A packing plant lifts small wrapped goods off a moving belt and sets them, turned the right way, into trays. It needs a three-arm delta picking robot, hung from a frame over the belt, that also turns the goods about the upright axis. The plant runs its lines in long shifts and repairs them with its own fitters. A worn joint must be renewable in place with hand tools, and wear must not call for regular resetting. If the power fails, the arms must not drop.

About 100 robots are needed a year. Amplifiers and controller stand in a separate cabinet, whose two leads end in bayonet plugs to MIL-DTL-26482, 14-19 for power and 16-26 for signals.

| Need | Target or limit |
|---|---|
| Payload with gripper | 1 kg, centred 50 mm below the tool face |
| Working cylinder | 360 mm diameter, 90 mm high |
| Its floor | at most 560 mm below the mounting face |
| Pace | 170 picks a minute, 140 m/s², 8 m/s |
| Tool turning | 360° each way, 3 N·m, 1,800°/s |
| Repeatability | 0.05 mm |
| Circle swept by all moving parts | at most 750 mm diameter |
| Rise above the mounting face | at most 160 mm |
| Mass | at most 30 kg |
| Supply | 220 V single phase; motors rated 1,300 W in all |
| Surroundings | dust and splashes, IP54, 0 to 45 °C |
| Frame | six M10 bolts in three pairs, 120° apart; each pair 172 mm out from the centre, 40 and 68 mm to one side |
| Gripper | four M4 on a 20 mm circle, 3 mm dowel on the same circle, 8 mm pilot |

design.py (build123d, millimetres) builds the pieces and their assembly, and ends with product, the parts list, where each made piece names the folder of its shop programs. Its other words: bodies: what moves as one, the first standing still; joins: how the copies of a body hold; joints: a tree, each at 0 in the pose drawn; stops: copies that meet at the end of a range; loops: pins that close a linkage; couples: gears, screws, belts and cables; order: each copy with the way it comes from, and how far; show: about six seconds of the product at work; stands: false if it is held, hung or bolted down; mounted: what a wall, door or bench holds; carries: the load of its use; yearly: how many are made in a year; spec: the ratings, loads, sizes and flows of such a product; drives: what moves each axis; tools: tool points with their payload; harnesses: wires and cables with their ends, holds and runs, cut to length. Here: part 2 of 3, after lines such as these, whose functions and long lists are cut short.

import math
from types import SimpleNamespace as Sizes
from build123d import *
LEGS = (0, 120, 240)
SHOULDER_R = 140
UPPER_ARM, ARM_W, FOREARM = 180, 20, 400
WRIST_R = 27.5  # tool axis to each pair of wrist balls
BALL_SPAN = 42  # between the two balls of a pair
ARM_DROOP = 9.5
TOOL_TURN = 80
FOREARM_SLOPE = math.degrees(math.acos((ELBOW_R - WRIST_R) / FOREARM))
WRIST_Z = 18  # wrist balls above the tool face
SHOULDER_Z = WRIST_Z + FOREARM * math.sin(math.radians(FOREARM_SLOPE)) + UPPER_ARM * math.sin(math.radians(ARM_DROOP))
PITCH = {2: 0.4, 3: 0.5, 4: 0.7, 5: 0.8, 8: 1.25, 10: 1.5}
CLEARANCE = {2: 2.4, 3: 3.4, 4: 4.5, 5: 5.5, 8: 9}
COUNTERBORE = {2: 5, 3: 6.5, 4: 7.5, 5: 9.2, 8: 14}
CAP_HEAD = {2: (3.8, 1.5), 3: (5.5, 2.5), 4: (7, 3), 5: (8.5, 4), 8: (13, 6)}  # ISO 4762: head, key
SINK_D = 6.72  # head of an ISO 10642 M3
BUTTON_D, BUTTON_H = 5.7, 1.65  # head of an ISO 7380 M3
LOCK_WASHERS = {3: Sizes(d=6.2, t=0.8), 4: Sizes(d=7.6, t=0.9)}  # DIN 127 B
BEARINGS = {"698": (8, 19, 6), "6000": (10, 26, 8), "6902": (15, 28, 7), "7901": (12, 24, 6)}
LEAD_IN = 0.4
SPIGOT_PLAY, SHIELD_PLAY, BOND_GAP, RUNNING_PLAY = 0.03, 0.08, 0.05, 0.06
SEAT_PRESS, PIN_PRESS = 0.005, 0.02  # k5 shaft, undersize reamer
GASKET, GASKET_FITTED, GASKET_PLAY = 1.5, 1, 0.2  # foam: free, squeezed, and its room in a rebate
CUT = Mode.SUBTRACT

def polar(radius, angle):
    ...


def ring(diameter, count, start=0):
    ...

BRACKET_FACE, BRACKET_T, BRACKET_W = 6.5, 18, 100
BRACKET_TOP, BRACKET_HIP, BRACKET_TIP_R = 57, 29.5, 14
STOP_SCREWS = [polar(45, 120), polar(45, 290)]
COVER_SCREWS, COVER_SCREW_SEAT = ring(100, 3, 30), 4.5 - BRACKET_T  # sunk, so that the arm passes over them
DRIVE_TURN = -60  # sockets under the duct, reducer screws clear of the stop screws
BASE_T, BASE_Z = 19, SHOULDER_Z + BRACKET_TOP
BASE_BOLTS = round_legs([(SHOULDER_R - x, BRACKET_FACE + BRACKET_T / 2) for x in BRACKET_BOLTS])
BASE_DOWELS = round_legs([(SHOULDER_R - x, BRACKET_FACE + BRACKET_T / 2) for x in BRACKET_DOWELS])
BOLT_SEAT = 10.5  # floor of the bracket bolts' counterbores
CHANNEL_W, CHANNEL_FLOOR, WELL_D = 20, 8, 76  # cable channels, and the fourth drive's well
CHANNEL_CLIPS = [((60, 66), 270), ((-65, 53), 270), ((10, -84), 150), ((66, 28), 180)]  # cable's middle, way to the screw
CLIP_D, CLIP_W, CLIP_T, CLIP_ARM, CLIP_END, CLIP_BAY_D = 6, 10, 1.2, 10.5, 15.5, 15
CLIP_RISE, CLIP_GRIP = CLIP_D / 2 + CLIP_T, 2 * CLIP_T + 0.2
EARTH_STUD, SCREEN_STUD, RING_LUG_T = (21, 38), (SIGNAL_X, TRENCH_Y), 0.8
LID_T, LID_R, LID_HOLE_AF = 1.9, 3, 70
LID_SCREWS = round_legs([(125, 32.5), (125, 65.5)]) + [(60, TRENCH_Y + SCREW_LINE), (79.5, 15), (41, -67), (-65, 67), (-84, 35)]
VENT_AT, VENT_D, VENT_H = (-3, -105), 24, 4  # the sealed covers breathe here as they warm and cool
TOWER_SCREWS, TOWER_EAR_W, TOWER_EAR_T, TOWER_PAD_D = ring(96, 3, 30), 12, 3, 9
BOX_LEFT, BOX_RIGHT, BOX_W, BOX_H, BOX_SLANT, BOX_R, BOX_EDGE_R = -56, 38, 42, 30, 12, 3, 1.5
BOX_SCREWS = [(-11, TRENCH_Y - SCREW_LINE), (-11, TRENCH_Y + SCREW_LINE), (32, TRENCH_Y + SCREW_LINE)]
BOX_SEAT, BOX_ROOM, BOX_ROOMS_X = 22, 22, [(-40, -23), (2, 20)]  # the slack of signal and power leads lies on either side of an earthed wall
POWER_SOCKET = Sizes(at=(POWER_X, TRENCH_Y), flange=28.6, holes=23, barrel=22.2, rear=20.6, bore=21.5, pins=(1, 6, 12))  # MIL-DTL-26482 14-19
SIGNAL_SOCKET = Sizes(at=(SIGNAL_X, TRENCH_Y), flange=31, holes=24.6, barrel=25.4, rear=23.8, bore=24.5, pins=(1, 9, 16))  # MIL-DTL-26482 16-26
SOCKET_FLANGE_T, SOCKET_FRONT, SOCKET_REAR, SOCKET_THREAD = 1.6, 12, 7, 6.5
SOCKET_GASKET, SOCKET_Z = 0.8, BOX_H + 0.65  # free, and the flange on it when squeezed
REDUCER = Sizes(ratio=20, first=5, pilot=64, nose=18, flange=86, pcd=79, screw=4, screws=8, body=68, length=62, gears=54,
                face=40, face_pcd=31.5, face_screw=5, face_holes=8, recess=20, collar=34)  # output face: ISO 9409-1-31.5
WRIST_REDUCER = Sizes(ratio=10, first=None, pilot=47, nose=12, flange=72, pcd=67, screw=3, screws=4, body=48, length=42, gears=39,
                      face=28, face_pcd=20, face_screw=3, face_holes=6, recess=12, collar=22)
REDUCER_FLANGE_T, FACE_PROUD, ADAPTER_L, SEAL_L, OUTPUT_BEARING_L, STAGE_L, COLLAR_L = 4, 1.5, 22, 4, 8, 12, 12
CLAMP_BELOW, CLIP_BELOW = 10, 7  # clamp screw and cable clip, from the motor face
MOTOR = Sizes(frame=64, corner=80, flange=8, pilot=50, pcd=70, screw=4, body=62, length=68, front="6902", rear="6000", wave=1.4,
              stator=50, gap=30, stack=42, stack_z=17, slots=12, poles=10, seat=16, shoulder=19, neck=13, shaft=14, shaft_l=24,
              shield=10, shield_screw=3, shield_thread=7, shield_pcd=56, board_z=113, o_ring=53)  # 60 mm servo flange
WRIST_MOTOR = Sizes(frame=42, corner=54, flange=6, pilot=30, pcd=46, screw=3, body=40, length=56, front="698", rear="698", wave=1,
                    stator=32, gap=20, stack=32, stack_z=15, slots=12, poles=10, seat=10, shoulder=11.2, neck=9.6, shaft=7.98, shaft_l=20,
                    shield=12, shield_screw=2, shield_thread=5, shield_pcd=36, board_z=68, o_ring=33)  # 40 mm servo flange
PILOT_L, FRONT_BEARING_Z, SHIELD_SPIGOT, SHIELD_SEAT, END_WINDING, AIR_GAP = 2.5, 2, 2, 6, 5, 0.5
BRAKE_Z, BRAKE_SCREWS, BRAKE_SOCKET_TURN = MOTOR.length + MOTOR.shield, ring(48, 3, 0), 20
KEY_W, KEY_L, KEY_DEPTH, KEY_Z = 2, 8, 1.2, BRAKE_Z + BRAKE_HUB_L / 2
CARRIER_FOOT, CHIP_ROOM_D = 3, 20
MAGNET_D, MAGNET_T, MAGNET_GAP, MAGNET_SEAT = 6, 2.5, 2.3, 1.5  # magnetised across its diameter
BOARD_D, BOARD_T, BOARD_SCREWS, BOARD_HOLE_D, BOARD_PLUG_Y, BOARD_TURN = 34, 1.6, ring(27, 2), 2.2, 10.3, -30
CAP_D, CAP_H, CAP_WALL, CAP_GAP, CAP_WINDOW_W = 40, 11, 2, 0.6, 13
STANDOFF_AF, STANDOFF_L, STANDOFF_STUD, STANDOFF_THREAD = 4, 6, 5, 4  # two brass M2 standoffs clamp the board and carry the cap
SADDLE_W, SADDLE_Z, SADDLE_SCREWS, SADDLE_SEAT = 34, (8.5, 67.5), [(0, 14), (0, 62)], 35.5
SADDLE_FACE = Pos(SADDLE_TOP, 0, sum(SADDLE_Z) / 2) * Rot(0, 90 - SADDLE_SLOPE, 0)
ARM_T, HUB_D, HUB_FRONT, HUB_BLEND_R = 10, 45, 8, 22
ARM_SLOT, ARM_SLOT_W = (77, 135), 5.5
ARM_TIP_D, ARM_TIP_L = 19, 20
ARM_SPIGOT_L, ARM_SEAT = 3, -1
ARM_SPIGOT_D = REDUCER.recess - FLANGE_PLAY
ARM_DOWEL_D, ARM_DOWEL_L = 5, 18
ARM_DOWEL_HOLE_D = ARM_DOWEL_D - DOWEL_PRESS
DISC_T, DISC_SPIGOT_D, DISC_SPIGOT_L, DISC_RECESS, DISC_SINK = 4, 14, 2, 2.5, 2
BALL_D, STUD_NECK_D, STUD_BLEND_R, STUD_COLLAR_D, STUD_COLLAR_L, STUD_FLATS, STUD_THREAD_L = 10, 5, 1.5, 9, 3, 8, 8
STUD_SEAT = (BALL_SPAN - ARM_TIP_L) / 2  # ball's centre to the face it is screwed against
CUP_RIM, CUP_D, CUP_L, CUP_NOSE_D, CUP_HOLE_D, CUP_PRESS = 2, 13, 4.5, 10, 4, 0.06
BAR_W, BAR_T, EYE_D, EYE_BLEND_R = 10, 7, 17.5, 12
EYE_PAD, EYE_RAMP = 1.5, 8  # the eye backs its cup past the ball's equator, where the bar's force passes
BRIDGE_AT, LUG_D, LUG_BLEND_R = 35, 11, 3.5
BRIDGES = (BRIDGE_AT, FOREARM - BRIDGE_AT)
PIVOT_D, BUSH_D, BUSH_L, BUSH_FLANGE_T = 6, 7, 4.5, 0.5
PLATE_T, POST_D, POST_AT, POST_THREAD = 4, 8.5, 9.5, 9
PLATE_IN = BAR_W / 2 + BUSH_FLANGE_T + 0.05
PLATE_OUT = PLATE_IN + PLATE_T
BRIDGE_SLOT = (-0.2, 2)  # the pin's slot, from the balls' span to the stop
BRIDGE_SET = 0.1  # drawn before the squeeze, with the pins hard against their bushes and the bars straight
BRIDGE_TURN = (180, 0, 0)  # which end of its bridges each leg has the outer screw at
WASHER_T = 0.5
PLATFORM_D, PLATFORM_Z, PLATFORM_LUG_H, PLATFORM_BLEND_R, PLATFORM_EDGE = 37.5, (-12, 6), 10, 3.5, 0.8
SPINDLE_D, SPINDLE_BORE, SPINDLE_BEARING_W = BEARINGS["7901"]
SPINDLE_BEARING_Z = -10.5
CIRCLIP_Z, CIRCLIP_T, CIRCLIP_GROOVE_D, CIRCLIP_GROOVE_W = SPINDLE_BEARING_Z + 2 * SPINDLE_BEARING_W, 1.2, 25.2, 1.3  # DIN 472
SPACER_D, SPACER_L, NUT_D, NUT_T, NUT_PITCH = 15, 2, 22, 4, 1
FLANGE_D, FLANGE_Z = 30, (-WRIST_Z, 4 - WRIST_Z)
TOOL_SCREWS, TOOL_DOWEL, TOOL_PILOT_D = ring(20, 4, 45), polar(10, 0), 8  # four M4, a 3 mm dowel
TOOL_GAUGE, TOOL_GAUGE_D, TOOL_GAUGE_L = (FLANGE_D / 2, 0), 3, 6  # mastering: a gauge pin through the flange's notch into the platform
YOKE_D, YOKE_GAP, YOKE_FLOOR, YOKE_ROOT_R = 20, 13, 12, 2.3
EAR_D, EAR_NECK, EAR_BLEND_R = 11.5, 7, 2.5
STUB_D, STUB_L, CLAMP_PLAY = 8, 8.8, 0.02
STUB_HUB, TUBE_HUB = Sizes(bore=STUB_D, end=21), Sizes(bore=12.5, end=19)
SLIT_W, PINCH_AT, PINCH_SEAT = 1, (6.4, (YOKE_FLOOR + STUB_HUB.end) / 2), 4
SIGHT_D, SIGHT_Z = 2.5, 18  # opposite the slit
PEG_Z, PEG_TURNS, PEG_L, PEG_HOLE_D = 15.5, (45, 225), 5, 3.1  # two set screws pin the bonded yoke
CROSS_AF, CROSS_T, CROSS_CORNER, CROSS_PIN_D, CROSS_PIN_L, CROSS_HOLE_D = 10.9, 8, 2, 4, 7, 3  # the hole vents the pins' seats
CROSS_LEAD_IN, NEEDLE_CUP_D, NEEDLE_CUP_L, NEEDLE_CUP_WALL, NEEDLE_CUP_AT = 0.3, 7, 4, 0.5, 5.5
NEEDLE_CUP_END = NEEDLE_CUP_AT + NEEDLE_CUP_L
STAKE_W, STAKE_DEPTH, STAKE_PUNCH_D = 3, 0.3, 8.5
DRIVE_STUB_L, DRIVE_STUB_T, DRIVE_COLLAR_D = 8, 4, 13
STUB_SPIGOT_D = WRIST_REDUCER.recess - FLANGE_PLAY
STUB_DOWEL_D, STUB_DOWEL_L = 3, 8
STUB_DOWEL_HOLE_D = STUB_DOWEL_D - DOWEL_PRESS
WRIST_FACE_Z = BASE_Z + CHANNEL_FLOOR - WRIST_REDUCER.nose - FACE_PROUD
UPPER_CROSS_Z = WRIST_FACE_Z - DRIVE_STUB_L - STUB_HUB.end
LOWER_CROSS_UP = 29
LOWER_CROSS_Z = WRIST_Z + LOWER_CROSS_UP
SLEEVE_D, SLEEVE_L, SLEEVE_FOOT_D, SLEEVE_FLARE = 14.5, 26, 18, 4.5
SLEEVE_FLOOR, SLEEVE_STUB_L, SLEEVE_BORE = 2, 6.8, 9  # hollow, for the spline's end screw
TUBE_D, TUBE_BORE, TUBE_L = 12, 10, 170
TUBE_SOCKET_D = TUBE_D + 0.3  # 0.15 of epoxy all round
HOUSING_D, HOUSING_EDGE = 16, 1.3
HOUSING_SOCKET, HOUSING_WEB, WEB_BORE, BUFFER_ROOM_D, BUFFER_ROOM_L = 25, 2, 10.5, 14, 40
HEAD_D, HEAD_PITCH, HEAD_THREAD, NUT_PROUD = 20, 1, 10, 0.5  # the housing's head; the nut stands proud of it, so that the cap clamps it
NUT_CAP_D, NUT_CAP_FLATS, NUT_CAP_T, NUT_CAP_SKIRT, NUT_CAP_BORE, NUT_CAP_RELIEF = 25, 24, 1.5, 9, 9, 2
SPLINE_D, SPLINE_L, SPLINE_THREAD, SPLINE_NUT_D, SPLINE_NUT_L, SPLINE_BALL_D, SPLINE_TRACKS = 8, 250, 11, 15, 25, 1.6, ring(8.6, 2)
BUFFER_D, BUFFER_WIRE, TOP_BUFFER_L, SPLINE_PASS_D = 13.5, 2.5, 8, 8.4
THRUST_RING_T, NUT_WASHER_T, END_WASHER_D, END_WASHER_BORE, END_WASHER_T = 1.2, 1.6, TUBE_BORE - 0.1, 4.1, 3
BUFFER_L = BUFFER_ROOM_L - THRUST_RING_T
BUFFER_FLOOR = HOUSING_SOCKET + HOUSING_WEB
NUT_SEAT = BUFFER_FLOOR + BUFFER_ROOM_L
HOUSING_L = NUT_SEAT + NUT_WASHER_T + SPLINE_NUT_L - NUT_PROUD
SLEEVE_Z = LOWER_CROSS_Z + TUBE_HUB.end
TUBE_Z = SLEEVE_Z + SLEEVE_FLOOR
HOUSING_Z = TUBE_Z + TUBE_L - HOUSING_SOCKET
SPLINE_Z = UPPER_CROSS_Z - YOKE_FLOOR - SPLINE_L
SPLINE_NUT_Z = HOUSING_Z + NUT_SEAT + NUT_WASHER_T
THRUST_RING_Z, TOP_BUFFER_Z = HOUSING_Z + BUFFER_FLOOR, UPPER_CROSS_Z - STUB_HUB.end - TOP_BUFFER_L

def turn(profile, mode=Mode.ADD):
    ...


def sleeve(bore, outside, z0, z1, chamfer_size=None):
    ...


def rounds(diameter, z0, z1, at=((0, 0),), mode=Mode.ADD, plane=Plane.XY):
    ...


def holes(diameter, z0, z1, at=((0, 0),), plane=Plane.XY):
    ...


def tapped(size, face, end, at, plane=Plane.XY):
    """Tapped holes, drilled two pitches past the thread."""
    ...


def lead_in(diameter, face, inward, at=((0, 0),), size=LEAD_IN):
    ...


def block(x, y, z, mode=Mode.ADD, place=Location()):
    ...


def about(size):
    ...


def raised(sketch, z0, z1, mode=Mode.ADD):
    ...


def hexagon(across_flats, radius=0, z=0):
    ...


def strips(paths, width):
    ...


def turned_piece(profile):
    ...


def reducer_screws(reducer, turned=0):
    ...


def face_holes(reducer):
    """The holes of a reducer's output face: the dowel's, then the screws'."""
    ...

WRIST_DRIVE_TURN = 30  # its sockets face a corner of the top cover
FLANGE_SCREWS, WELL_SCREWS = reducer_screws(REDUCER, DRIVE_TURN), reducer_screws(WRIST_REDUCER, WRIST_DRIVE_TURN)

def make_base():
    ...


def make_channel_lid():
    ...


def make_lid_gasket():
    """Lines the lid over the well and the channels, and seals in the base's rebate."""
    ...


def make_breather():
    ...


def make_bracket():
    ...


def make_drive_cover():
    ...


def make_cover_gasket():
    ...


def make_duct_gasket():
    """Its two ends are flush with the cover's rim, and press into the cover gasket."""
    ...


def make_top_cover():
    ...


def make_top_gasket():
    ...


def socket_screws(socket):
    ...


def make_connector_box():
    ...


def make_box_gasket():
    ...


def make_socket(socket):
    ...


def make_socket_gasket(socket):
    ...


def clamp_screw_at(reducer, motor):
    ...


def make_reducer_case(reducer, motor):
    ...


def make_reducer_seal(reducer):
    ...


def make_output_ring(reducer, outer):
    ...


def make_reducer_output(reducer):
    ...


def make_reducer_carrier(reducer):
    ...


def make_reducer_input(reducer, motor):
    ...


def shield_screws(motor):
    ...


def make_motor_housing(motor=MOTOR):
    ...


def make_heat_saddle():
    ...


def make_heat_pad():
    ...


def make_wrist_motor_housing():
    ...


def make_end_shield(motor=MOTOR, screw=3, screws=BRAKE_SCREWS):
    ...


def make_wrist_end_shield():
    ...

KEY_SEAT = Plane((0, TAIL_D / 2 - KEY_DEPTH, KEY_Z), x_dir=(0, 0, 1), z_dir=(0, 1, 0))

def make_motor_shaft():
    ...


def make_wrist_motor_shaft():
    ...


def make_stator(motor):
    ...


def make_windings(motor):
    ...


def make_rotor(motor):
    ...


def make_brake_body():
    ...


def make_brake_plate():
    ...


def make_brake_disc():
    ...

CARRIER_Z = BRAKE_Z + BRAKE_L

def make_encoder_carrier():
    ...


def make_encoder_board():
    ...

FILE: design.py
def make_encoder_cap():
    with BuildPart() as cap:
        turn([(CAP_D - 2 * CAP_WALL, CAP_GAP), (CAP_D, CAP_GAP), (CAP_D, CAP_H, 1), (0, CAP_H), (0, CAP_H - CAP_WALL), (CAP_D - 2 * CAP_WALL, CAP_H - CAP_WALL)])
        rounds(5, BOARD_T + STANDOFF_L, CAP_H - 1, BOARD_SCREWS)  # bosses that stand on the standoffs
        holes(CLEARANCE[2], 0, CAP_H, BOARD_SCREWS)
        block(about(CAP_WINDOW_W), (CAP_D / 4, CAP_D), (0, CAP_H - CAP_WALL), CUT)  # window for the plug
    return cap.part


# ================================================================ arms and platform
def arm_outline():
    with BuildSketch() as outline:
        Circle(HUB_D / 2)
        strips([[(0, 0), (UPPER_ARM, 0)]], ARM_W)
        fillet([v for v in outline.vertices() if 0 < v.X < HUB_D and abs(v.Y) > 1], HUB_BLEND_R)
    return outline.sketch


def arm_slot():
    with BuildSketch() as slot:
        with Locations((sum(ARM_SLOT) / 2, 0)):
            SlotOverall(ARM_SLOT[1] - ARM_SLOT[0], ARM_SLOT_W)
    return slot.sketch


def make_upper_arm():
    dowel, screws = face_holes(REDUCER)
    back, tip = ARM_T / 2 + ARM_SPIGOT_L, [(UPPER_ARM, 0)]
    with BuildPart() as arm:
        raised(arm_outline(), *about(ARM_T))
        rounds(HUB_D, -HUB_FRONT, 0)
        turn(sleeve(0, ARM_SPIGOT_D, 0, back, LEAD_IN))
        rounds(ARM_TIP_D, *about(ARM_TIP_L), tip)
        holes(5, *about(ARM_TIP_L), tip + [(0, 0)])
        raised(arm_slot(), *about(ARM_T), CUT)
        holes(DISC_SPIGOT_D, -HUB_FRONT, DISC_RECESS - HUB_FRONT)
        lead_in(DISC_SPIGOT_D, -HUB_FRONT, 1)
        holes(ARM_DOWEL_HOLE_D, -HUB_FRONT, back, dowel)
        holes(CLEARANCE[5], -HUB_FRONT, back, screws)
        holes(COUNTERBORE[5], -HUB_FRONT, ARM_SEAT, screws)
    return arm.part


HUB_DISC = [(COUNTERBORE[5], -DISC_T), (HUB_D, -DISC_T, 0.6), (HUB_D, 0, 0.3), (DISC_SPIGOT_D - 0.1, 0), (DISC_SPIGOT_D - 0.1, DISC_SPIGOT_L, LEAD_IN),
            (CLEARANCE[5], DISC_SPIGOT_L), (CLEARANCE[5], DISC_SINK - DISC_T), (COUNTERBORE[5], DISC_SINK - DISC_T)]


def make_hub_disc():
    return turned_piece(HUB_DISC)


STUD_RELIEF_D, STUD_RELIEF_L = 3.9, 1.5
STUD_SHANK = [(0, -STUD_SEAT - STUD_THREAD_L), (5, -STUD_SEAT - STUD_THREAD_L, 0.6), (5, -STUD_SEAT), (STUD_COLLAR_D, -STUD_SEAT),
              (STUD_COLLAR_D, STUD_COLLAR_L - STUD_SEAT), (0, STUD_COLLAR_L - STUD_SEAT)]


def stud_head():
    """Half section of a stud's ball, neck and collar."""
    with BuildSketch() as half:
        Circle(BALL_D / 2)
        Rectangle(STUD_NECK_D, STUD_SEAT, align=(Align.CENTER, Align.MAX))
        with Locations((0, STUD_COLLAR_L / 2 - STUD_SEAT)):
            Rectangle(STUD_COLLAR_D, STUD_COLLAR_L)
        Rectangle(BALL_D, 4 * BALL_D, align=(Align.MIN, Align.CENTER), mode=Mode.INTERSECT)
        fillet([v for v in half.vertices() if abs(v.X - STUD_NECK_D / 2) < 0.01 and v.Y > 1 - STUD_SEAT], STUD_BLEND_R)
    return half.sketch


def make_ball_stud():
    with BuildPart() as stud:
        revolve(Plane.XZ * stud_head(), Axis.Z)
        turn(STUD_SHANK)
        turn(sleeve(STUD_RELIEF_D, 6, -STUD_SEAT - STUD_RELIEF_L, -STUD_SEAT), CUT)
        for angle in (0, 180):  # spanner flats
            block((STUD_FLATS / 2, BALL_D), about(BALL_D), (-STUD_SEAT, STUD_COLLAR_L - STUD_SEAT), CUT, Rot(0, 0, angle))
    return stud.part


# Pressed into its eye, a cup closes to 0.04 over the chromed ball. It has no lip, goes on by hand, and is greased through its nose.
CUP_SPHERE_D = BALL_D + CUP_PRESS + RUNNING_PLAY
BALL_CUP = [(CUP_SPHERE_D, -CUP_RIM, LEAD_IN), (CUP_D + CUP_PRESS, -CUP_RIM, 0.3), (CUP_D + CUP_PRESS, CUP_L, LEAD_IN),
            (CUP_NOSE_D - 0.1, CUP_L), (CUP_NOSE_D - 0.1, BAR_T), (CUP_HOLE_D, BAR_T, 1.2), (CUP_HOLE_D, 0), (CUP_SPHERE_D, 0)]


def make_ball_cup():
    with BuildPart() as cup:
        turn(BALL_CUP)
        Sphere(CUP_SPHERE_D / 2, mode=CUT)
    return cup.part


def bar_plan():
    with BuildSketch() as plan:
        Rectangle(FOREARM, BAR_W, align=(Align.MIN, Align.CENTER))
        with Locations((0, 0), (FOREARM, 0)):
            Circle(EYE_D / 2)
        fillet([v for v in plan.vertices() if abs(abs(v.Y) - BAR_W / 2) < 0.01], EYE_BLEND_R)
    return plan.sketch


def bar_side():
    reach = EYE_D / 2 + 1
    with BuildSketch() as side:
        with Locations((FOREARM / 2, BAR_T / 2)):
            Rectangle(FOREARM + 2 * reach, BAR_T)
        with Locations(*[(x, 0) for x in BRIDGES]):
            Circle(LUG_D / 2)
        pad = Polygon((-reach, 0), (-reach, -EYE_PAD), (reach, -EYE_PAD), (reach + EYE_RAMP, 0), align=None)
        mirror(pad, Plane.YZ.offset(FOREARM / 2))
        fillet([v for v in side.vertices() if abs(v.Y) < 0.01 and 0 < v.X < FOREARM], LUG_BLEND_R)
    return side.sketch


def make_forearm_bar():
    eyes = [(0, 0), (FOREARM, 0)]
    with BuildPart() as bar:
        raised(bar_plan(), -LUG_D, LUG_D)
        extrude(Plane.XZ * bar_side(), EYE_D, both=True, mode=Mode.INTERSECT)
        holes(BUSH_D, *about(EYE_D), [(x, 0) for x in BRIDGES], Plane.XZ)
        holes(CUP_NOSE_D, 0, BAR_T, eyes)
        holes(CUP_D, -EYE_PAD, CUP_L, eyes)
        lead_in(CUP_D, -EYE_PAD, 1, eyes, 0.3)
    return bar.part


def plate_outline():
    with BuildSketch() as outline:
        SlotCenterToCenter(BALL_SPAN, LUG_D)
    return outline.sketch


def plate_slots():
    """For the other plate's pin, and for the screw into its post."""
    with BuildSketch() as slots:
        for x, width in ((-BALL_SPAN / 2, PIVOT_D + 0.05), (-POST_AT, CLEARANCE[3])):
            strips([[(x + shift, 0) for shift in BRIDGE_SLOT]], width)
    return slots.sketch


def make_bridge_plate():
    pivot = [(BALL_SPAN / 2, 0)]
    with BuildPart() as plate:
        raised(plate_outline(), PLATE_IN, PLATE_OUT)
        rounds(POST_D, -PLATE_IN, PLATE_IN, [(POST_AT, 0)])
        holes(3, -PLATE_IN, POST_THREAD - PLATE_IN, [(POST_AT, 0)])
        holes(3 - PITCH[3], 0, PLATE_OUT, [(POST_AT, 0)])
        raised(plate_slots(), 0, PLATE_OUT, CUT)
        holes(PIVOT_D, 0, PLATE_OUT, pivot)
        lead_in(PIVOT_D, PLATE_IN, 1, pivot, 0.3)
    return plate.part


PIN_HEAD_D, PIN_JOURNAL_D = PIVOT_D + 0.03, PIVOT_D - SPIGOT_PLAY  # tight in its own plate, free in the other's slot
BRIDGE_PIN = [(0, -PLATE_OUT), (PIN_HEAD_D, -PLATE_OUT, 0.3), (PIN_HEAD_D, -PLATE_IN - 0.3), (PIN_JOURNAL_D, -PLATE_IN), (PIN_JOURNAL_D, PLATE_OUT, 0.3), (0, PLATE_OUT)]


def make_bridge_pin():
    return turned_piece(BRIDGE_PIN)


def platform_outline():
    reach = WRIST_R + PLATFORM_LUG_H / 2
    with BuildSketch() as outline:
        Circle(PLATFORM_D / 2)
        with PolarLocations(reach / 2, len(LEGS)):
            Rectangle(reach, ARM_TIP_L)
        fillet(outline.vertices().sort_by_distance((0, 0, 0))[:6], PLATFORM_BLEND_R)
    return outline.sketch


PLATFORM_THROAT_D, PLATFORM_BORE = SPINDLE_BORE - 3, SPINDLE_BORE + SPIGOT_PLAY  # the bearings are bonded, which takes out the circlip's end play


def make_platform():
    with BuildPart() as platform:
        turn(sleeve(0, PLATFORM_D, *PLATFORM_Z, PLATFORM_EDGE))
        raised(platform_outline(), *about(PLATFORM_LUG_H))
        holes(PLATFORM_THROAT_D, *PLATFORM_Z)
        holes(PLATFORM_BORE, SPINDLE_BEARING_Z, PLATFORM_Z[1])
        lead_in(PLATFORM_BORE, PLATFORM_Z[1], -1)
        holes(CIRCLIP_GROOVE_D, CIRCLIP_Z, CIRCLIP_Z + CIRCLIP_GROOVE_W)
        holes(TOOL_GAUGE_D, PLATFORM_Z[0], PLATFORM_Z[0] + TOOL_GAUGE_L, [TOOL_GAUGE])
        for leg in LEGS:
            holes(5, *about(ARM_TIP_L), [(WRIST_R, 0)], Plane.XZ.rotated((0, 0, leg)))
    return platform.part


SPINDLE_TOP = LOWER_CROSS_UP - STUB_HUB.end
STUB_FIT_D = STUB_D - CLAMP_PLAY
SPINDLE_RELIEF = (10.4, CIRCLIP_Z + 0.5, CIRCLIP_Z + SPACER_L)  # run-out of the M12 x 1 thread
TOOL_SPINDLE = [(0, FLANGE_Z[0] + 3), (TOOL_PILOT_D, FLANGE_Z[0] + 3), (TOOL_PILOT_D, FLANGE_Z[0], LEAD_IN), (FLANGE_D, FLANGE_Z[0], 0.8), (FLANGE_D, FLANGE_Z[1], 0.3),
                (SPACER_D, FLANGE_Z[1]), (SPACER_D, SPINDLE_BEARING_Z), (SPINDLE_D, SPINDLE_BEARING_Z), (SPINDLE_D, SPINDLE_TOP, 0.5),
                (STUB_FIT_D, SPINDLE_TOP), (STUB_FIT_D, SPINDLE_TOP + STUB_L, LEAD_IN), (0, SPINDLE_TOP + STUB_L)]


def make_tool_spindle():
    with BuildPart() as spindle:
        turn(TOOL_SPINDLE)
        turn(sleeve(SPINDLE_RELIEF[0], SPACER_D, *SPINDLE_RELIEF[1:]), CUT)
        holes(4, *FLANGE_Z, TOOL_SCREWS)
        holes(3, *FLANGE_Z, [TOOL_DOWEL])
        holes(TOOL_GAUGE_D, *FLANGE_Z, [TOOL_GAUGE])
    return spindle.part


SPINDLE_SPACER = sleeve(SPINDLE_D + 0.1, SPACER_D, 0, SPACER_L)


def make_spindle_spacer():
    return turned_piece(SPINDLE_SPACER)


# ================================================================ telescopic shaft
def ear_outline(hub):
    """A yoke seen along its pin axis."""
    with BuildSketch() as outline:
        Circle(EAR_D / 2)
        Rectangle(EAR_NECK, hub.end, align=(Align.CENTER, Align.MIN))
        with Locations((0, YOKE_FLOOR)):
            Rectangle(YOKE_D + 2, hub.end - YOKE_FLOOR, align=(Align.CENTER, Align.MIN))
        fillet([v for v in outline.vertices() if abs(abs(v.X) - EAR_NECK / 2) < 0.01 and v.Y < hub.end - 1], EAR_BLEND_R)
    return outline.sketch


def yoke_profile(hub):
    tip = -EAR_D / 2 - 0.5
    return [(hub.bore, tip), (YOKE_D, tip), (YOKE_D, hub.end, 0.5), (hub.bore, hub.end, 0.5)]


def stake_marks(profile):
    """That section, under both teeth of the staking punch, on both ears."""
    with BuildPart() as marks:
        turn(profile)
        block(about(YOKE_D), about(STAKE_W), (0, YOKE_D), Mode.INTERSECT)
    return [Rot(0, side, 0) * marks.part for side in (90, -90)]


def fork(hub, staked):
    turn(yoke_profile(hub))
    extrude(Plane.YZ * ear_outline(hub), YOKE_D, both=True, mode=Mode.INTERSECT)
    with BuildSketch(Plane.XZ) as gap:
        RectangleRounded(YOKE_GAP, 2 * YOKE_FLOOR, YOKE_ROOT_R)
    extrude(gap.sketch, YOKE_D, both=True, mode=CUT)
    holes(NEEDLE_CUP_D - PIN_PRESS, *about(YOKE_D), plane=Plane.YZ)
    if staked:
        dent, lip = YOKE_D / 2 - STAKE_DEPTH, NEEDLE_CUP_D - 2 * NEEDLE_CUP_WALL
        add(stake_marks(sleeve(lip, STAKE_PUNCH_D, dent, YOKE_D)), mode=CUT)
        add(stake_marks([(lip, dent), (lip, NEEDLE_CUP_END), (NEEDLE_CUP_D, NEEDLE_CUP_END - NEEDLE_CUP_WALL), (NEEDLE_CUP_D, dent)]))


def make_yoke(staked=True):
    with BuildPart() as yoke:
        fork(STUB_HUB, staked)
        block(about(SLIT_W), (0, YOKE_D), (0, STUB_HUB.end), CUT)
        holes(4, -YOKE_D, 0, [PINCH_AT], Plane.YZ)
        holes(CLEARANCE[4], 0, YOKE_D, [PINCH_AT], Plane.YZ)
        holes(COUNTERBORE[4], PINCH_SEAT, YOKE_D, [PINCH_AT], Plane.YZ)
        holes(SIGHT_D, 0, YOKE_D, [(0, SIGHT_Z)], Plane.XZ)
    return yoke.part


PEG_LINE = Plane.YZ.rotated((0, 0, PEG_TURNS[0]))


def make_tube_yoke(staked=True):
    with BuildPart() as yoke:
        fork(TUBE_HUB, staked)
        holes(3, *about(YOKE_D), [(0, PEG_Z)], PEG_LINE)
    return yoke.part


def make_needle_cup():
    wall, inside = NEEDLE_CUP_WALL, NEEDLE_CUP_D - 2 * NEEDLE_CUP_WALL
    return turned_piece([(CROSS_PIN_D + 0.2, 0), (NEEDLE_CUP_D, 0, 0.3), (NEEDLE_CUP_D, NEEDLE_CUP_L, wall), (3, NEEDLE_CUP_L), (2.6, NEEDLE_CUP_L - 0.2),
                         (0, NEEDLE_CUP_L - 0.2), (0, NEEDLE_CUP_L - wall), (inside, NEEDLE_CUP_L - wall), (inside, wall), (CROSS_PIN_D + 0.2, wall)])


def make_needles():
    return turned_piece(sleeve(CROSS_PIN_D, NEEDLE_CUP_D - 2 * NEEDLE_CUP_WALL, NEEDLE_CUP_WALL + 0.05, NEEDLE_CUP_L - NEEDLE_CUP_WALL - 0.05))


def cross_outline():
    with BuildSketch() as outline:
        Rectangle(CROSS_AF, CROSS_AF)
        chamfer(outline.vertices(), CROSS_CORNER)
    return outline.sketch


def make_cross():
    with BuildPart() as cross:
        raised(cross_outline(), *about(CROSS_T))
        for plane in (Plane.XZ, Plane.YZ):
            holes(CROSS_PIN_D - PIN_PRESS, *about(CROSS_AF), plane=plane)
        chamfer([edge for edge in cross.edges().filter_by(GeomType.CIRCLE) if edge.arc_center.length > CROSS_PIN_D], CROSS_LEAD_IN)
        holes(CROSS_HOLE_D, *about(CROSS_T))
    return cross.part


DRIVE_STUB = [(0, -DRIVE_STUB_L - STUB_L), (STUB_FIT_D, -DRIVE_STUB_L - STUB_L, LEAD_IN), (STUB_FIT_D, -DRIVE_STUB_L),
              (DRIVE_COLLAR_D, -DRIVE_STUB_L), (DRIVE_COLLAR_D, -DRIVE_STUB_T),
              (WRIST_REDUCER.face, -DRIVE_STUB_T, LEAD_IN), (WRIST_REDUCER.face, 0), (STUB_SPIGOT_D, 0),
              (STUB_SPIGOT_D, ARM_SPIGOT_L, LEAD_IN), (0, ARM_SPIGOT_L)]


def make_drive_stub():
    dowel, screws = face_holes(WRIST_REDUCER)
    with BuildPart() as stub:
        turn(DRIVE_STUB)
        holes(STUB_DOWEL_HOLE_D, -DRIVE_STUB_T, 0, dowel)
        holes(CLEARANCE[3], -DRIVE_STUB_T, 0, screws)
    return stub.part


SLEEVE_STUB_D = TUBE_HUB.bore - 2 * BOND_GAP
TUBE_SLEEVE = [(SLEEVE_BORE, -SLEEVE_STUB_L), (SLEEVE_STUB_D, -SLEEVE_STUB_L, LEAD_IN), (SLEEVE_STUB_D, 0), (SLEEVE_FOOT_D, 0), (SLEEVE_FOOT_D, 1),
               (SLEEVE_D, SLEEVE_FLARE), (SLEEVE_D, SLEEVE_L, 0.4), (TUBE_SOCKET_D, SLEEVE_L, 0.3), (TUBE_SOCKET_D, SLEEVE_FLOOR), (SLEEVE_BORE, SLEEVE_FLOOR, 0.6)]


def make_tube_sleeve():
    with BuildPart() as end:
        turn(TUBE_SLEEVE)
        holes(PEG_HOLE_D, *about(YOKE_D), [(0, PEG_Z - TUBE_HUB.end)], PEG_LINE)
    return end.part


NUT_BORE, HEAD_FLARE = SPLINE_NUT_D + CLAMP_PLAY, (HEAD_D - HOUSING_D) / 2
NUT_HOUSING = [(TUBE_SOCKET_D, 0, 0.3), (HOUSING_D, 0, HOUSING_EDGE), (HOUSING_D, NUT_SEAT - HEAD_FLARE), (HEAD_D, NUT_SEAT), (HEAD_D, HOUSING_L, 0.7),
               (NUT_BORE, HOUSING_L, 0.3), (NUT_BORE, NUT_SEAT), (BUFFER_ROOM_D, NUT_SEAT), (BUFFER_ROOM_D, BUFFER_FLOOR), (WEB_BORE, BUFFER_FLOOR),
               (WEB_BORE, HOUSING_SOCKET), (TUBE_SOCKET_D, HOUSING_SOCKET)]
NUT_KEY_SEAT = Plane((0, SPLINE_NUT_D / 2 - KEY_DEPTH, SPLINE_NUT_L / 2), x_dir=(0, 0, 1), z_dir=(0, 1, 0))
KEY_SLOT_END = NUT_SEAT + NUT_WASHER_T + (SPLINE_NUT_L - KEY_L) / 2


def make_nut_housing():
    with BuildPart() as housing:
        turn(NUT_HOUSING)
        with BuildSketch(Plane.XZ):  # the nut's key slides down this slot
            strips([[(0, KEY_SLOT_END), (0, HOUSING_L)]], KEY_W)
        extrude(amount=-HEAD_D, mode=CUT)
    return housing.part

NUT_CAP = [(HEAD_D, -NUT_CAP_SKIRT, 0.3), (NUT_CAP_D, -NUT_CAP_SKIRT, 0.5), (NUT_CAP_D, NUT_CAP_T, 0.5), (NUT_CAP_BORE, NUT_CAP_T), (NUT_CAP_BORE, 0), (HEAD_D, 0)]


def make_nut_cap():
    with BuildPart() as cap:
        turn(NUT_CAP)
        block(about(NUT_CAP_FLATS), about(NUT_CAP_D), (-NUT_CAP_SKIRT, NUT_CAP_T), Mode.INTERSECT)
    return cap.part


def make_spline_shaft():
    """Its upper end is ground as a stub, for the yoke."""
    stub = SPLINE_L - STUB_HUB.end + YOKE_FLOOR
    with BuildPart() as shaft:
        turn([(0, 0), (SPLINE_D, 0, 0.3), (SPLINE_D, stub), (STUB_FIT_D, stub), (STUB_FIT_D, SPLINE_L, LEAD_IN), (0, SPLINE_L)])
        holes(SPLINE_BALL_D, 0, stub, SPLINE_TRACKS)
        tapped(4, 0, SPLINE_THREAD, [(0, 0)])
    return shaft.part


def make_spline_nut():
    with BuildPart() as nut:
        turn(sleeve(SPLINE_D + RUNNING_PLAY, SPLINE_NUT_D, 0, SPLINE_NUT_L, 0.3))
        rounds(SPLINE_BALL_D, 1, SPLINE_NUT_L - 1, SPLINE_TRACKS)  # the two rows of balls, preloaded
        with BuildSketch(NUT_KEY_SEAT):
            SlotOverall(KEY_L, KEY_W)
        extrude(amount=KEY_W, mode=CUT)
    return nut.part


END_WASHER = sleeve(END_WASHER_BORE, END_WASHER_D, -END_WASHER_T, 0, 0.3)


def make_end_washer():
    return turned_piece(END_WASHER)


# ================================================================ standard parts
def make_screw(size, length):
    head, key = CAP_HEAD[size]
    with BuildPart() as screw:
        turn([(0, -length), (size, -length, min(0.12 * size, 0.6)), (size, 0), (head, 0), (head, size, size / 10), (0, size)])
        raised(hexagon(key), 0.45 * size, size, CUT)
    return screw.part


def make_sunk_screw(length):
    with BuildPart() as screw:
        turn([(0, -length), (3, -length, 0.36), (3, (3 - SINK_D) / 2), (SINK_D, 0), (0, 0)])
        raised(hexagon(2), -1.1, 0, CUT)
    return screw.part


def make_button_screw(length):
    with BuildPart() as screw:
        with BuildSketch(Plane.XZ):
            with BuildLine():
                shank = Polyline((1.3, BUTTON_H), (0, BUTTON_H), (0, -length), (1.15, -length), (1.5, 0.35 - length), (1.5, 0), (BUTTON_D / 2, 0), (BUTTON_D / 2, 0.25))
                RadiusArc(shank @ 0, shank @ 1, BUTTON_D / 2)
            make_face()
        revolve(axis=Axis.Z)
        raised(hexagon(2), 0.6, BUTTON_H, CUT)
    return screw.part


def make_set_screw():
    with BuildPart() as screw:
        turn([(0, -PEG_L), (3, -PEG_L, 0.36), (3, 0), (0, 0)])
        raised(hexagon(1.5), -2, 0, CUT)
    return screw.part


def make_access_plug():
    with BuildPart() as plug:
        turn([(0, -5), (8, -5, 0.6), (8, 0), (12, 0), (12, 3, 0.5), (0, 3)])
        raised(hexagon(4), -1, 3, CUT)
    return plug.part


def make_standoff():
    with BuildPart() as standoff:
        raised(hexagon(STANDOFF_AF), 0, STANDOFF_L)
        turn([(0, -STANDOFF_STUD), (2, -STANDOFF_STUD, 0.24), (2, 0), (0, 0)])
        holes(2, STANDOFF_L - STANDOFF_THREAD, STANDOFF_L)
    return standoff.part


def make_dowel(diameter, length):
    return turned_piece(sleeve(0, diameter, 0, length, diameter / 10))


def make_bearing_ring(name, outer, play=RUNNING_PLAY):
    bore, outside, width = BEARINGS[name]
    race = bore + 0.32 * (outside - bore)
    race += play if outer else 0
    track = [(race, width), (race, width / 2 + 1), (race - 1.6, width / 2), (race, width / 2 - 1), (race, 0)]
    return turned_piece(track + ([(outside, 0, 0.3), (outside, width, 0.3)] if outer else [(bore, 0), (bore, width)]))


def make_o_ring(motor):
    with BuildPart() as seal:
        Torus(motor.o_ring / 2 + 0.75, 0.75)
    return seal.part


def make_wave_washer(outside, bore, thickness, height):
    rise = (height - thickness) / 2
    rims = [Edge.make_spline([(*polar(d / 2, a), rise * (1 + math.cos(math.radians(3 * a)))) for a in range(0, 360, 10)], periodic=True) for d in (bore, outside)]
    with BuildPart() as washer:
        extrude(Face.make_surface_from_curves(*rims), amount=thickness, dir=(0, 0, 1))
    return washer.part


def make_lock_washer(size):
    outside, thickness = LOCK_WASHERS[size].d, LOCK_WASHERS[size].t
    with BuildPart() as washer:
        turn(sleeve(size + 0.1, outside, 0, thickness))
        block((0, outside), about(0.5), (0, thickness), CUT)
    return washer.part


def make_key():
    with BuildPart() as key:
        with BuildSketch():
            SlotOverall(KEY_L, KEY_W)
        extrude(amount=KEY_W)
    return key.part


def make_circlip():
    with BuildPart() as clip:
        rounds(CIRCLIP_GROOVE_D, 0, CIRCLIP_T)
        holes(CIRCLIP_GROOVE_D - 4.2, 0, CIRCLIP_T, [(0, -0.5)])
        lugs = [polar(10.1, 243), polar(10.1, 297)]
        rounds(3.8, 0, CIRCLIP_T, lugs)
        holes(2, 0, CIRCLIP_T, lugs)
        block(about(5.2), (-CIRCLIP_GROOVE_D, 0), (0, CIRCLIP_T), CUT)
    return clip.part


def make_lock_nut():
    with BuildPart() as nut:
        turn([(SPINDLE_D, 0), (17, 0), (NUT_D, 1), (NUT_D, NUT_T), (SPINDLE_D, NUT_T)])
        for angle in range(0, 360, 90):
            block((NUT_D / 2 - 2, NUT_D), about(3), (0, NUT_T), CUT, Rot(0, 0, angle))
    return nut.part


def make_pivot_bush():
    bore = PIN_JOURNAL_D + RUNNING_PLAY
    return turned_piece([(bore, -BUSH_FLANGE_T), (LUG_D, -BUSH_FLANGE_T), (LUG_D, 0), (BUSH_D, 0), (BUSH_D, BUSH_L - BUSH_FLANGE_T), (bore, BUSH_L - BUSH_FLANGE_T)])


def make_cable_clip():
    loop, bend, upper = (CLIP_D + CLIP_T) / 2, 1 + CLIP_T / 2, CLIP_GRIP - CLIP_T / 2
    fall = math.degrees(math.asin((CLIP_RISE - upper - bend) / (loop + bend)))
    knee = polar(loop + bend, fall)[0]
    with BuildPart() as band:
        with BuildLine(Plane.XZ) as path:
            Line((CLIP_END, CLIP_T / 2), (0, CLIP_T / 2))
            CenterArc((0, CLIP_RISE), loop, -90, -270 - fall)
            CenterArc((knee, upper + bend), bend, 180 - fall, 90 + fall)
            Line((knee, upper), (CLIP_END, upper))
        with BuildSketch(Plane(origin=(CLIP_END, 0, CLIP_T / 2), x_dir=(0, 1, 0), z_dir=(-1, 0, 0))):
            Rectangle(CLIP_W, CLIP_T)
        sweep(path=path.line)
        holes(4.4, 0, CLIP_D, [(CLIP_ARM, 0)])
        fillet(band.edges().filter_by(Axis.Z).group_by(Axis.X)[-1], 0.4 * CLIP_W)
    return band.part


# ================================================================ where everything stands
FLIP = Rot(180, 0, 0)
BASE = Pos(0, 0, BASE_Z)
DECK = BASE * Pos(0, 0, BASE_T)
LID = DECK * Pos(0, 0, LID_T)
FLOOR = BASE * Pos(0, 0, CHANNEL_FLOOR)
BRACKETS = [Rot(0, 0, leg) * Plane((SHOULDER_R, BRACKET_FACE + BRACKET_T, SHOULDER_Z), x_dir=(-1, 0, 0), z_dir=(0, 1, 0)).location for leg in LEGS]
DRIVES = [place * Rot(0, 0, DRIVE_TURN) for place in BRACKETS]
MOTORS = [place * Pos(0, 0, REDUCER.length) for place in DRIVES]
SADDLES = [place * Rot(0, 0, side) for place in MOTORS for side in (0, 180)]
WRIST_DRIVE = FLOOR * Rot(0, 0, WRIST_DRIVE_TURN)
WRIST_SERVO = WRIST_DRIVE * Pos(0, 0, WRIST_REDUCER.length)
AXES = [(place, REDUCER, MOTOR) for place in DRIVES] + [(WRIST_DRIVE, WRIST_REDUCER, WRIST_MOTOR)]
BOARDS = [place * Pos(0, 0, reducer.length + motor.board_z) * Rot(0, 0, BOARD_TURN) for place, reducer, motor in AXES]
CLAMPS = [place * Pos(0, clamp_screw_at(reducer, motor), reducer.length - CLAMP_BELOW) * Rot(0, 90, 0) for place, reducer, motor in AXES]
CLIPS = ([place * Pos(0, motor.frame / 2, reducer.length - CLIP_BELOW) * Rot(-90, 0, 180) for place, reducer, motor in AXES]
         + [FLOOR * Pos(*at) * Rot(0, 0, way) for at, way in CHANNEL_CLIPS])
ARMS = [Rot(0, 0, leg) * Pos(SHOULDER_R, 0, SHOULDER_Z) * Rot(0, ARM_DROOP, 0) * Rot(-90, 0, 0) for leg in LEGS]
OUTPUTS = [place * Pos(0, 0, BRACKET_FACE + BRACKET_T) for place in ARMS]
FOREARMS = [Rot(0, 0, leg) * Pos(WRIST_R, 0, WRIST_Z) * Rot(0, -FOREARM_SLOPE, 0) for leg in LEGS]
BARS = [place * Rot(side, 0, 0) * Pos(0, 0, BALL_SPAN / 2) for place in FOREARMS for side in (90, -90)]
EYES = [place * Pos(x, 0, 0) for place in BARS for x in (0, FOREARM)]
PIVOTS = [place * Pos(x, y, 0) for place in FOREARMS for x in BRIDGES for y in about(BALL_SPAN)]
PLATES = [place * Pos(x, 0, 0) * Rot(0, 0, way - 90) * Rot(0, side, 0) * Pos(-BRIDGE_SET / 2, 0, 0)
          for place, way in zip(FOREARMS, BRIDGE_TURN) for x in BRIDGES for side in (0, 180)]
BRIDGE_SCREWS = [place * Pos(BRIDGE_SET - POST_AT, 0, PLATE_OUT) for place in PLATES]
PLATFORM = Pos(0, 0, WRIST_Z)
OUTER, INNER = Rot(0, 0, TOOL_TURN + 90), Rot(0, 0, TOOL_TURN)  # the shaft's outer and inner yokes
SPINDLE = PLATFORM * OUTER
WRIST_FACE = Pos(0, 0, WRIST_FACE_Z) * OUTER
CROSSES = [Pos(0, 0, UPPER_CROSS_Z), Pos(0, 0, LOWER_CROSS_Z)]
YOKES = [CROSSES[0] * OUTER, CROSSES[0] * INNER * FLIP, CROSSES[1] * INNER, CROSSES[1] * OUTER * FLIP]
EARS = [place * Rot(0, side, 0) for place in YOKES for side in (90, -90)]
CLAMP_YOKES = [YOKES[n] for n in (0, 1, 3)]
PINCHES = [place * Pos(PINCH_SEAT, *PINCH_AT) * Rot(0, 90, 0) for place in CLAMP_YOKES]
PEGS = [YOKES[2] * Rot(0, 0, angle) * Pos(YOKE_D / 2 - 0.2, 0, PEG_Z) * Rot(0, 90, 0) for angle in PEG_TURNS]
SPLINE_END, SPLINE_NUT = Pos(0, 0, SPLINE_Z) * INNER, Pos(0, 0, SPLINE_NUT_Z) * INNER


def spots(places, points, z, turned=Location()):
    return [place * Pos(x, y, z) * turned for place in places for x, y in points]


def copies(piece, places, z=0):
    return [place * Pos(0, 0, z) * piece for place in places]


if __name__ == "__main__":
    assembly = Compound(children=[
        BASE * make_base(),  # Base-1
        DECK * make_channel_lid(),  # Channel lid-1
        DECK * Pos(0, 0, -GASKET_FITTED) * make_lid_gasket(),  # Lid gasket-1
        *copies(make_sunk_screw(8), spots([LID], LID_SCREWS, 0)),  # Lid screw
        LID * Pos(*VENT_AT) * make_breather(),  # Breather-1
        LID * make_top_gasket(),  # Top gasket-1
        LID * Pos(0, 0, GASKET_FITTED) * make_top_cover(),  # Top cover-1
        *copies(make_screw(4, 12), spots([LID], TOWER_SCREWS, GASKET_FITTED + TOWER_EAR_T)),  # Top cover screw
        LID * make_box_gasket(),  # Box gasket-1
        LID * make_connector_box(),  # Connector box-1
        *copies(make_screw(3, 30), spots([LID], BOX_SCREWS, BOX_SEAT)),  # Box screw
        LID * Pos(*POWER_SOCKET.at, BOX_H) * make_socket_gasket(POWER_SOCKET),  # Power socket gasket-1
        LID * Pos(*SIGNAL_SOCKET.at, BOX_H) * make_socket_gasket(SIGNAL_SOCKET),  # Signal socket gasket-1
        LID * Pos(*POWER_SOCKET.at, SOCKET_Z) * make_socket(POWER_SOCKET),  # Power socket-1
        LID * Pos(*SIGNAL_SOCKET.at, SOCKET_Z) * make_socket(SIGNAL_SOCKET),  # Signal socket-1
        *copies(make_button_screw(8), spots([LID], socket_screws(POWER_SOCKET) + socket_screws(SIGNAL_SOCKET), SOCKET_Z + SOCKET_FLANGE_T)),  # Socket screw
        FLOOR * Pos(*EARTH_STUD, RING_LUG_T) * make_lock_washer(4),  # Earth lock washer-1
        FLOOR * Pos(*EARTH_STUD, RING_LUG_T + LOCK_WASHERS[4].t) * make_screw(4, 6),  # Earth screw-1
        FLOOR * Pos(*SCREEN_STUD, len(AXES) * RING_LUG_T) * make_screw(3, 8),  # Screen screw-1
        *copies(make_cable_clip(), CLIPS),  # Cable clip
        *copies(make_screw(4, 8), spots(CLIPS, [(CLIP_ARM, 0)], CLIP_GRIP)),  # Clip screw
        *copies(make_bracket(), BRACKETS),  # Bracket
        *copies(make_dowel(6, 16), spots([BASE], BASE_DOWELS, -8)),  # Bracket dowel
        *copies(make_screw(8, 20), spots([BASE], BASE_BOLTS, BOLT_SEAT)),  # Bracket bolt
        *copies(make_screw(8, 10), spots(BRACKETS, STOP_SCREWS, -BRACKET_T, FLIP)),  # Stop screw
        *copies(make_cover_gasket(), BRACKETS),  # Cover gasket
        *copies(make_drive_cover(), BRACKETS, GASKET_FITTED),  # Drive cover
        *copies(make_duct_gasket(), spots(BRACKETS, [(0, BRACKET_TOP)], GASKET_FITTED, Rot(90, 0, 0))),  # Duct gasket
        *copies(make_screw(5, 25), spots(BRACKETS, COVER_SCREWS, COVER_SCREW_SEAT, FLIP)),  # Cover screw

        *copies(make_reducer_case(REDUCER, MOTOR), DRIVES),  # Reducer case
        *copies(make_reducer_seal(REDUCER), DRIVES),  # Reducer seal
        *copies(make_output_ring(REDUCER, True), DRIVES),  # Output bearing outer ring
        *copies(make_output_ring(REDUCER, False), DRIVES),  # Output bearing inner ring
        *copies(make_reducer_output(REDUCER), OUTPUTS),  # Reducer output
        *copies(make_reducer_carrier(REDUCER), DRIVES),  # Reducer carrier
        *copies(make_reducer_input(REDUCER, MOTOR), DRIVES),  # Reducer input
        *copies(make_screw(4, 12), CLAMPS[:3], MOTOR.screw),  # Clamp screw
        *copies(make_screw(4, 12), spots(DRIVES, reducer_screws(REDUCER), REDUCER_FLANGE_T)),  # Reducer screw
        *copies(make_o_ring(MOTOR), MOTORS, -0.6),  # Motor O-ring
        *copies(make_motor_housing(), MOTORS),  # Motor housing
        *copies(make_screw(4, 16), spots(MOTORS, ring(MOTOR.pcd, 4, 45), MOTOR.flange)),  # Motor screw
        *copies(make_stator(MOTOR), MOTORS),  # Stator
        *copies(make_windings(MOTOR), MOTORS),  # Windings
        *copies(make_rotor(MOTOR), MOTORS),  # Rotor
        *copies(make_motor_shaft(), MOTORS),  # Motor shaft
        *copies(make_bearing_ring(MOTOR.front, True), MOTORS, FRONT_BEARING_Z),  # Front bearing outer ring
        *copies(make_bearing_ring(MOTOR.front, False), MOTORS, FRONT_BEARING_Z),  # Front bearing inner ring
        *copies(make_bearing_ring(MOTOR.rear, True), MOTORS, MOTOR.length - SHIELD_SPIGOT),  # Rear bearing outer ring
        *copies(make_bearing_ring(MOTOR.rear, False), MOTORS, MOTOR.length - SHIELD_SPIGOT),  # Rear bearing inner ring
        *copies(make_wave_washer(25.6, 21.4, 0.3, MOTOR.wave), MOTORS, MOTOR.length - SHIELD_SPIGOT + BEARINGS[MOTOR.rear][2]),  # Wave washer
        *copies(make_end_shield(), MOTORS),  # End shield
        *copies(make_screw(3, 12), spots(MOTORS, shield_screws(MOTOR), MOTOR.length + SHIELD_SEAT)),  # Shield screw
        *copies(make_key(), [place * KEY_SEAT.location for place in MOTORS]),  # Brake key
        *copies(make_brake_body(), MOTORS),  # Brake body
        *copies(make_brake_plate(), MOTORS),  # Brake plate
        *copies(make_brake_disc(), MOTORS),  # Brake disc
        *copies(make_encoder_carrier(), MOTORS),  # Encoder carrier
        *copies(make_screw(3, 35), spots(MOTORS, BRAKE_SCREWS, CARRIER_Z + CARRIER_FOOT)),  # Brake screw
        *copies(make_heat_saddle(), SADDLES),  # Heat saddle
        *copies(make_screw(4, 10), spots([place * Plane.YZ.location for place in SADDLES], SADDLE_SCREWS, SADDLE_SEAT)),  # Saddle screw
        *copies(make_heat_pad(), [place * SADDLE_FACE for place in SADDLES]),  # Heat pad

        WRIST_DRIVE * make_reducer_case(WRIST_REDUCER, WRIST_MOTOR),  # Wrist reducer case-1
        WRIST_DRIVE * make_reducer_seal(WRIST_REDUCER),  # Wrist reducer seal-1
        WRIST_DRIVE * make_output_ring(WRIST_REDUCER, True),  # Wrist output bearing outer ring-1
        WRIST_DRIVE * make_output_ring(WRIST_REDUCER, False),  # Wrist output bearing inner ring-1
        FLOOR * OUTER * make_reducer_output(WRIST_REDUCER),  # Wrist reducer output-1
        WRIST_DRIVE * make_reducer_input(WRIST_REDUCER, WRIST_MOTOR),  # Wrist reducer input-1
        CLAMPS[3] * Pos(0, 0, WRIST_MOTOR.screw) * make_screw(3, 8),  # Wrist clamp screw-1
        *copies(make_screw(3, 10), spots([FLOOR], WELL_SCREWS, REDUCER_FLANGE_T)),  # Wrist reducer screw
        WRIST_SERVO * Pos(0, 0, -0.6) * make_o_ring(WRIST_MOTOR),  # Wrist motor O-ring-1
        WRIST_SERVO * make_wrist_motor_housing(),  # Wrist motor housing-1
        *copies(make_screw(3, 12), spots([WRIST_SERVO], ring(WRIST_MOTOR.pcd, 4, 45), WRIST_MOTOR.flange)),  # Wrist motor screw
        WRIST_SERVO * make_stator(WRIST_MOTOR),  # Wrist stator-1
        WRIST_SERVO * make_windings(WRIST_MOTOR),  # Wrist windings-1
        WRIST_SERVO * make_rotor(WRIST_MOTOR),  # Wrist rotor-1
        WRIST_SERVO * make_wrist_motor_shaft(),  # Wrist motor shaft-1
        *copies(make_bearing_ring(WRIST_MOTOR.front, True), [WRIST_SERVO], FRONT_BEARING_Z),  # Wrist front bearing outer ring
        *copies(make_bearing_ring(WRIST_MOTOR.front, False), [WRIST_SERVO], FRONT_BEARING_Z),  # Wrist front bearing inner ring
        *copies(make_bearing_ring(WRIST_MOTOR.rear, True), [WRIST_SERVO], WRIST_MOTOR.length - SHIELD_SPIGOT),  # Wrist rear bearing outer ring
        *copies(make_bearing_ring(WRIST_MOTOR.rear, False), [WRIST_SERVO], WRIST_MOTOR.length - SHIELD_SPIGOT),  # Wrist rear bearing inner ring
        *copies(make_wave_washer(18.6, 15.3, 0.25, WRIST_MOTOR.wave), [WRIST_SERVO], WRIST_MOTOR.length - SHIELD_SPIGOT + BEARINGS[WRIST_MOTOR.rear][2]),  # Wrist wave washer
        WRIST_SERVO * make_wrist_end_shield(),  # Wrist end shield-1
        *copies(make_screw(2, 10), spots([WRIST_SERVO], shield_screws(WRIST_MOTOR), WRIST_MOTOR.length + SHIELD_SEAT)),  # Wrist shield screw

        *copies(make_access_plug(), [place * Pos(0, 0, motor.frame / 2) for place, (_, _, motor) in zip(CLAMPS, AXES)]),  # Access plug
        *copies(turned_piece(sleeve(0, MAGNET_D, 0, MAGNET_T, 0.15)), BOARDS, -MAGNET_GAP - MAGNET_T),  # Encoder magnet
        *copies(make_encoder_board(), BOARDS),  # Encoder board
        *copies(make_standoff(), spots(BOARDS, BOARD_SCREWS, BOARD_T)),  # Encoder standoff
        *copies(make_encoder_cap(), BOARDS),  # Encoder cap
        *copies(make_screw(2, 6), spots(BOARDS, BOARD_SCREWS, CAP_H)),  # Encoder screw

        *copies(make_upper_arm(), ARMS),  # Upper arm
        *copies(make_dowel(ARM_DOWEL_D, ARM_DOWEL_L), spots(ARMS, face_holes(REDUCER)[0], -HUB_FRONT)),  # Arm dowel
        *copies(make_screw(5, 12), spots(ARMS, face_holes(REDUCER)[1], ARM_SEAT, FLIP)),  # Arm screw
        *copies(make_hub_disc(), ARMS, -HUB_FRONT),  # Hub disc
        *copies(make_screw(5, 16), spots(ARMS, [(0, 0)], DISC_SINK - DISC_T - HUB_FRONT, FLIP)),  # Disc screw
        *copies(make_ball_stud(), EYES),  # Ball stud
        *copies(make_ball_cup(), EYES),  # Ball cup
        *copies(make_forearm_bar(), BARS),  # Forearm bar
        *copies(make_pivot_bush(), [place * side for place in PIVOTS for side in (FLIP, Location())], -BAR_W / 2),  # Pivot bush
        *copies(make_bridge_pin(), spots(PLATES, [(BALL_SPAN / 2, 0)], 0, FLIP)),  # Bridge pin
        *copies(make_bridge_plate(), PLATES),  # Bridge plate
        *copies(turned_piece(sleeve(3.2, 7, 0, WASHER_T)), BRIDGE_SCREWS),  # Bridge washer
        *copies(make_lock_washer(3), BRIDGE_SCREWS, WASHER_T),  # Bridge lock washer
        *copies(make_screw(3, 12), BRIDGE_SCREWS, WASHER_T + LOCK_WASHERS[3].t),  # Bridge screw

        PLATFORM * make_platform(),  # Platform-1
        *copies(make_bearing_ring("7901", True, 0), [PLATFORM, PLATFORM * Pos(0, 0, SPINDLE_BEARING_W)], SPINDLE_BEARING_Z),  # Spindle bearing outer ring
        *copies(make_bearing_ring("7901", False), [PLATFORM, PLATFORM * Pos(0, 0, SPINDLE_BEARING_W)], SPINDLE_BEARING_Z),  # Spindle bearing inner ring
        PLATFORM * Pos(0, 0, CIRCLIP_Z) * make_circlip(),  # Circlip-1
        SPINDLE * make_tool_spindle(),  # Tool spindle-1
        SPINDLE * Pos(0, 0, CIRCLIP_Z) * make_spindle_spacer(),  # Spindle spacer-1
        SPINDLE * Pos(0, 0, CIRCLIP_Z + SPACER_L) * make_lock_nut(),  # Lock nut-1

        WRIST_FACE * make_drive_stub(),  # Drive stub-1
        *copies(make_dowel(STUB_DOWEL_D, STUB_DOWEL_L), spots([WRIST_FACE], face_holes(WRIST_REDUCER)[0], ARM_SPIGOT_L - STUB_DOWEL_L)),  # Stub dowel
        *copies(make_screw(3, 10), spots([WRIST_FACE], face_holes(WRIST_REDUCER)[1], -DRIVE_STUB_T, FLIP)),  # Stub screw
        *copies(make_yoke(), CLAMP_YOKES),  # Yoke
        YOKES[2] * make_tube_yoke(),  # Tube yoke-1
        *copies(make_screw(4, 12), PINCHES),  # Pinch bolt
        *copies(make_set_screw(), PEGS),  # Yoke set screw
        *copies(make_needle_cup(), EARS, NEEDLE_CUP_AT),  # Needle cup
        *copies(make_needles(), EARS, NEEDLE_CUP_AT),  # Needles
        *copies(make_cross(), [place * INNER for place in CROSSES]),  # Cross
        *copies(make_dowel(CROSS_PIN_D, CROSS_PIN_L), EARS, NEEDLE_CUP_END - NEEDLE_CUP_WALL - CROSS_PIN_L),  # Cross pin
        SPLINE_END * make_spline_shaft(),  # Spline shaft-1
        SPLINE_END * make_end_washer(),  # End washer-1
        SPLINE_END * Pos(0, 0, -END_WASHER_T) * FLIP * make_screw(4, 12),  # End screw-1
        SPLINE_NUT * make_spline_nut(),  # Spline nut-1
        SPLINE_NUT * NUT_KEY_SEAT.location * make_key(),  # Nut key-1
        Pos(0, 0, TOP_BUFFER_Z) * turned_piece(sleeve(SPLINE_PASS_D, YOKE_D, 0, TOP_BUFFER_L, 0.5)),  # Top buffer-1
        Pos(0, 0, THRUST_RING_Z + THRUST_RING_T) * turned_piece(sleeve(BUFFER_D - 2 * BUFFER_WIRE, BUFFER_D, 0, BUFFER_L)),  # Drop buffer-1
        Pos(0, 0, THRUST_RING_Z) * turned_piece(sleeve(SPLINE_D + 0.15, BUFFER_ROOM_D - 0.2, 0, THRUST_RING_T)),  # Thrust ring-1
        Pos(0, 0, HOUSING_Z + NUT_SEAT) * turned_piece(sleeve(SPLINE_PASS_D, SPLINE_NUT_D - 0.1, 0, NUT_WASHER_T)),  # Nut washer-1
        SPLINE_NUT * Pos(0, 0, SPLINE_NUT_L) * make_nut_cap(),  # Nut cap-1
        Pos(0, 0, HOUSING_Z) * INNER * make_nut_housing(),  # Nut housing-1
        Pos(0, 0, TUBE_Z) * turned_piece(sleeve(TUBE_BORE, TUBE_D, 0, TUBE_L, 0.1)),  # Steel tube-1
        Pos(0, 0, SLEEVE_Z) * INNER * make_tube_sleeve(),  # Tube sleeve-1
    ])


# ================================================================ pieces
STEEL, TOUGH_STEEL, STRONG_STEEL = "mild steel S235", "case-hardening steel 16MnCr5", "alloy steel 42CrMo4"
ALLOY, STRONG_ALLOY, STAINLESS = "aluminium 6061-T6", "aluminium 7075-T6", "stainless steel 303"
BLACK, BLACK_ANODISED, WHITE = "#2b2b2d paint", "black anodised", "#ececee"
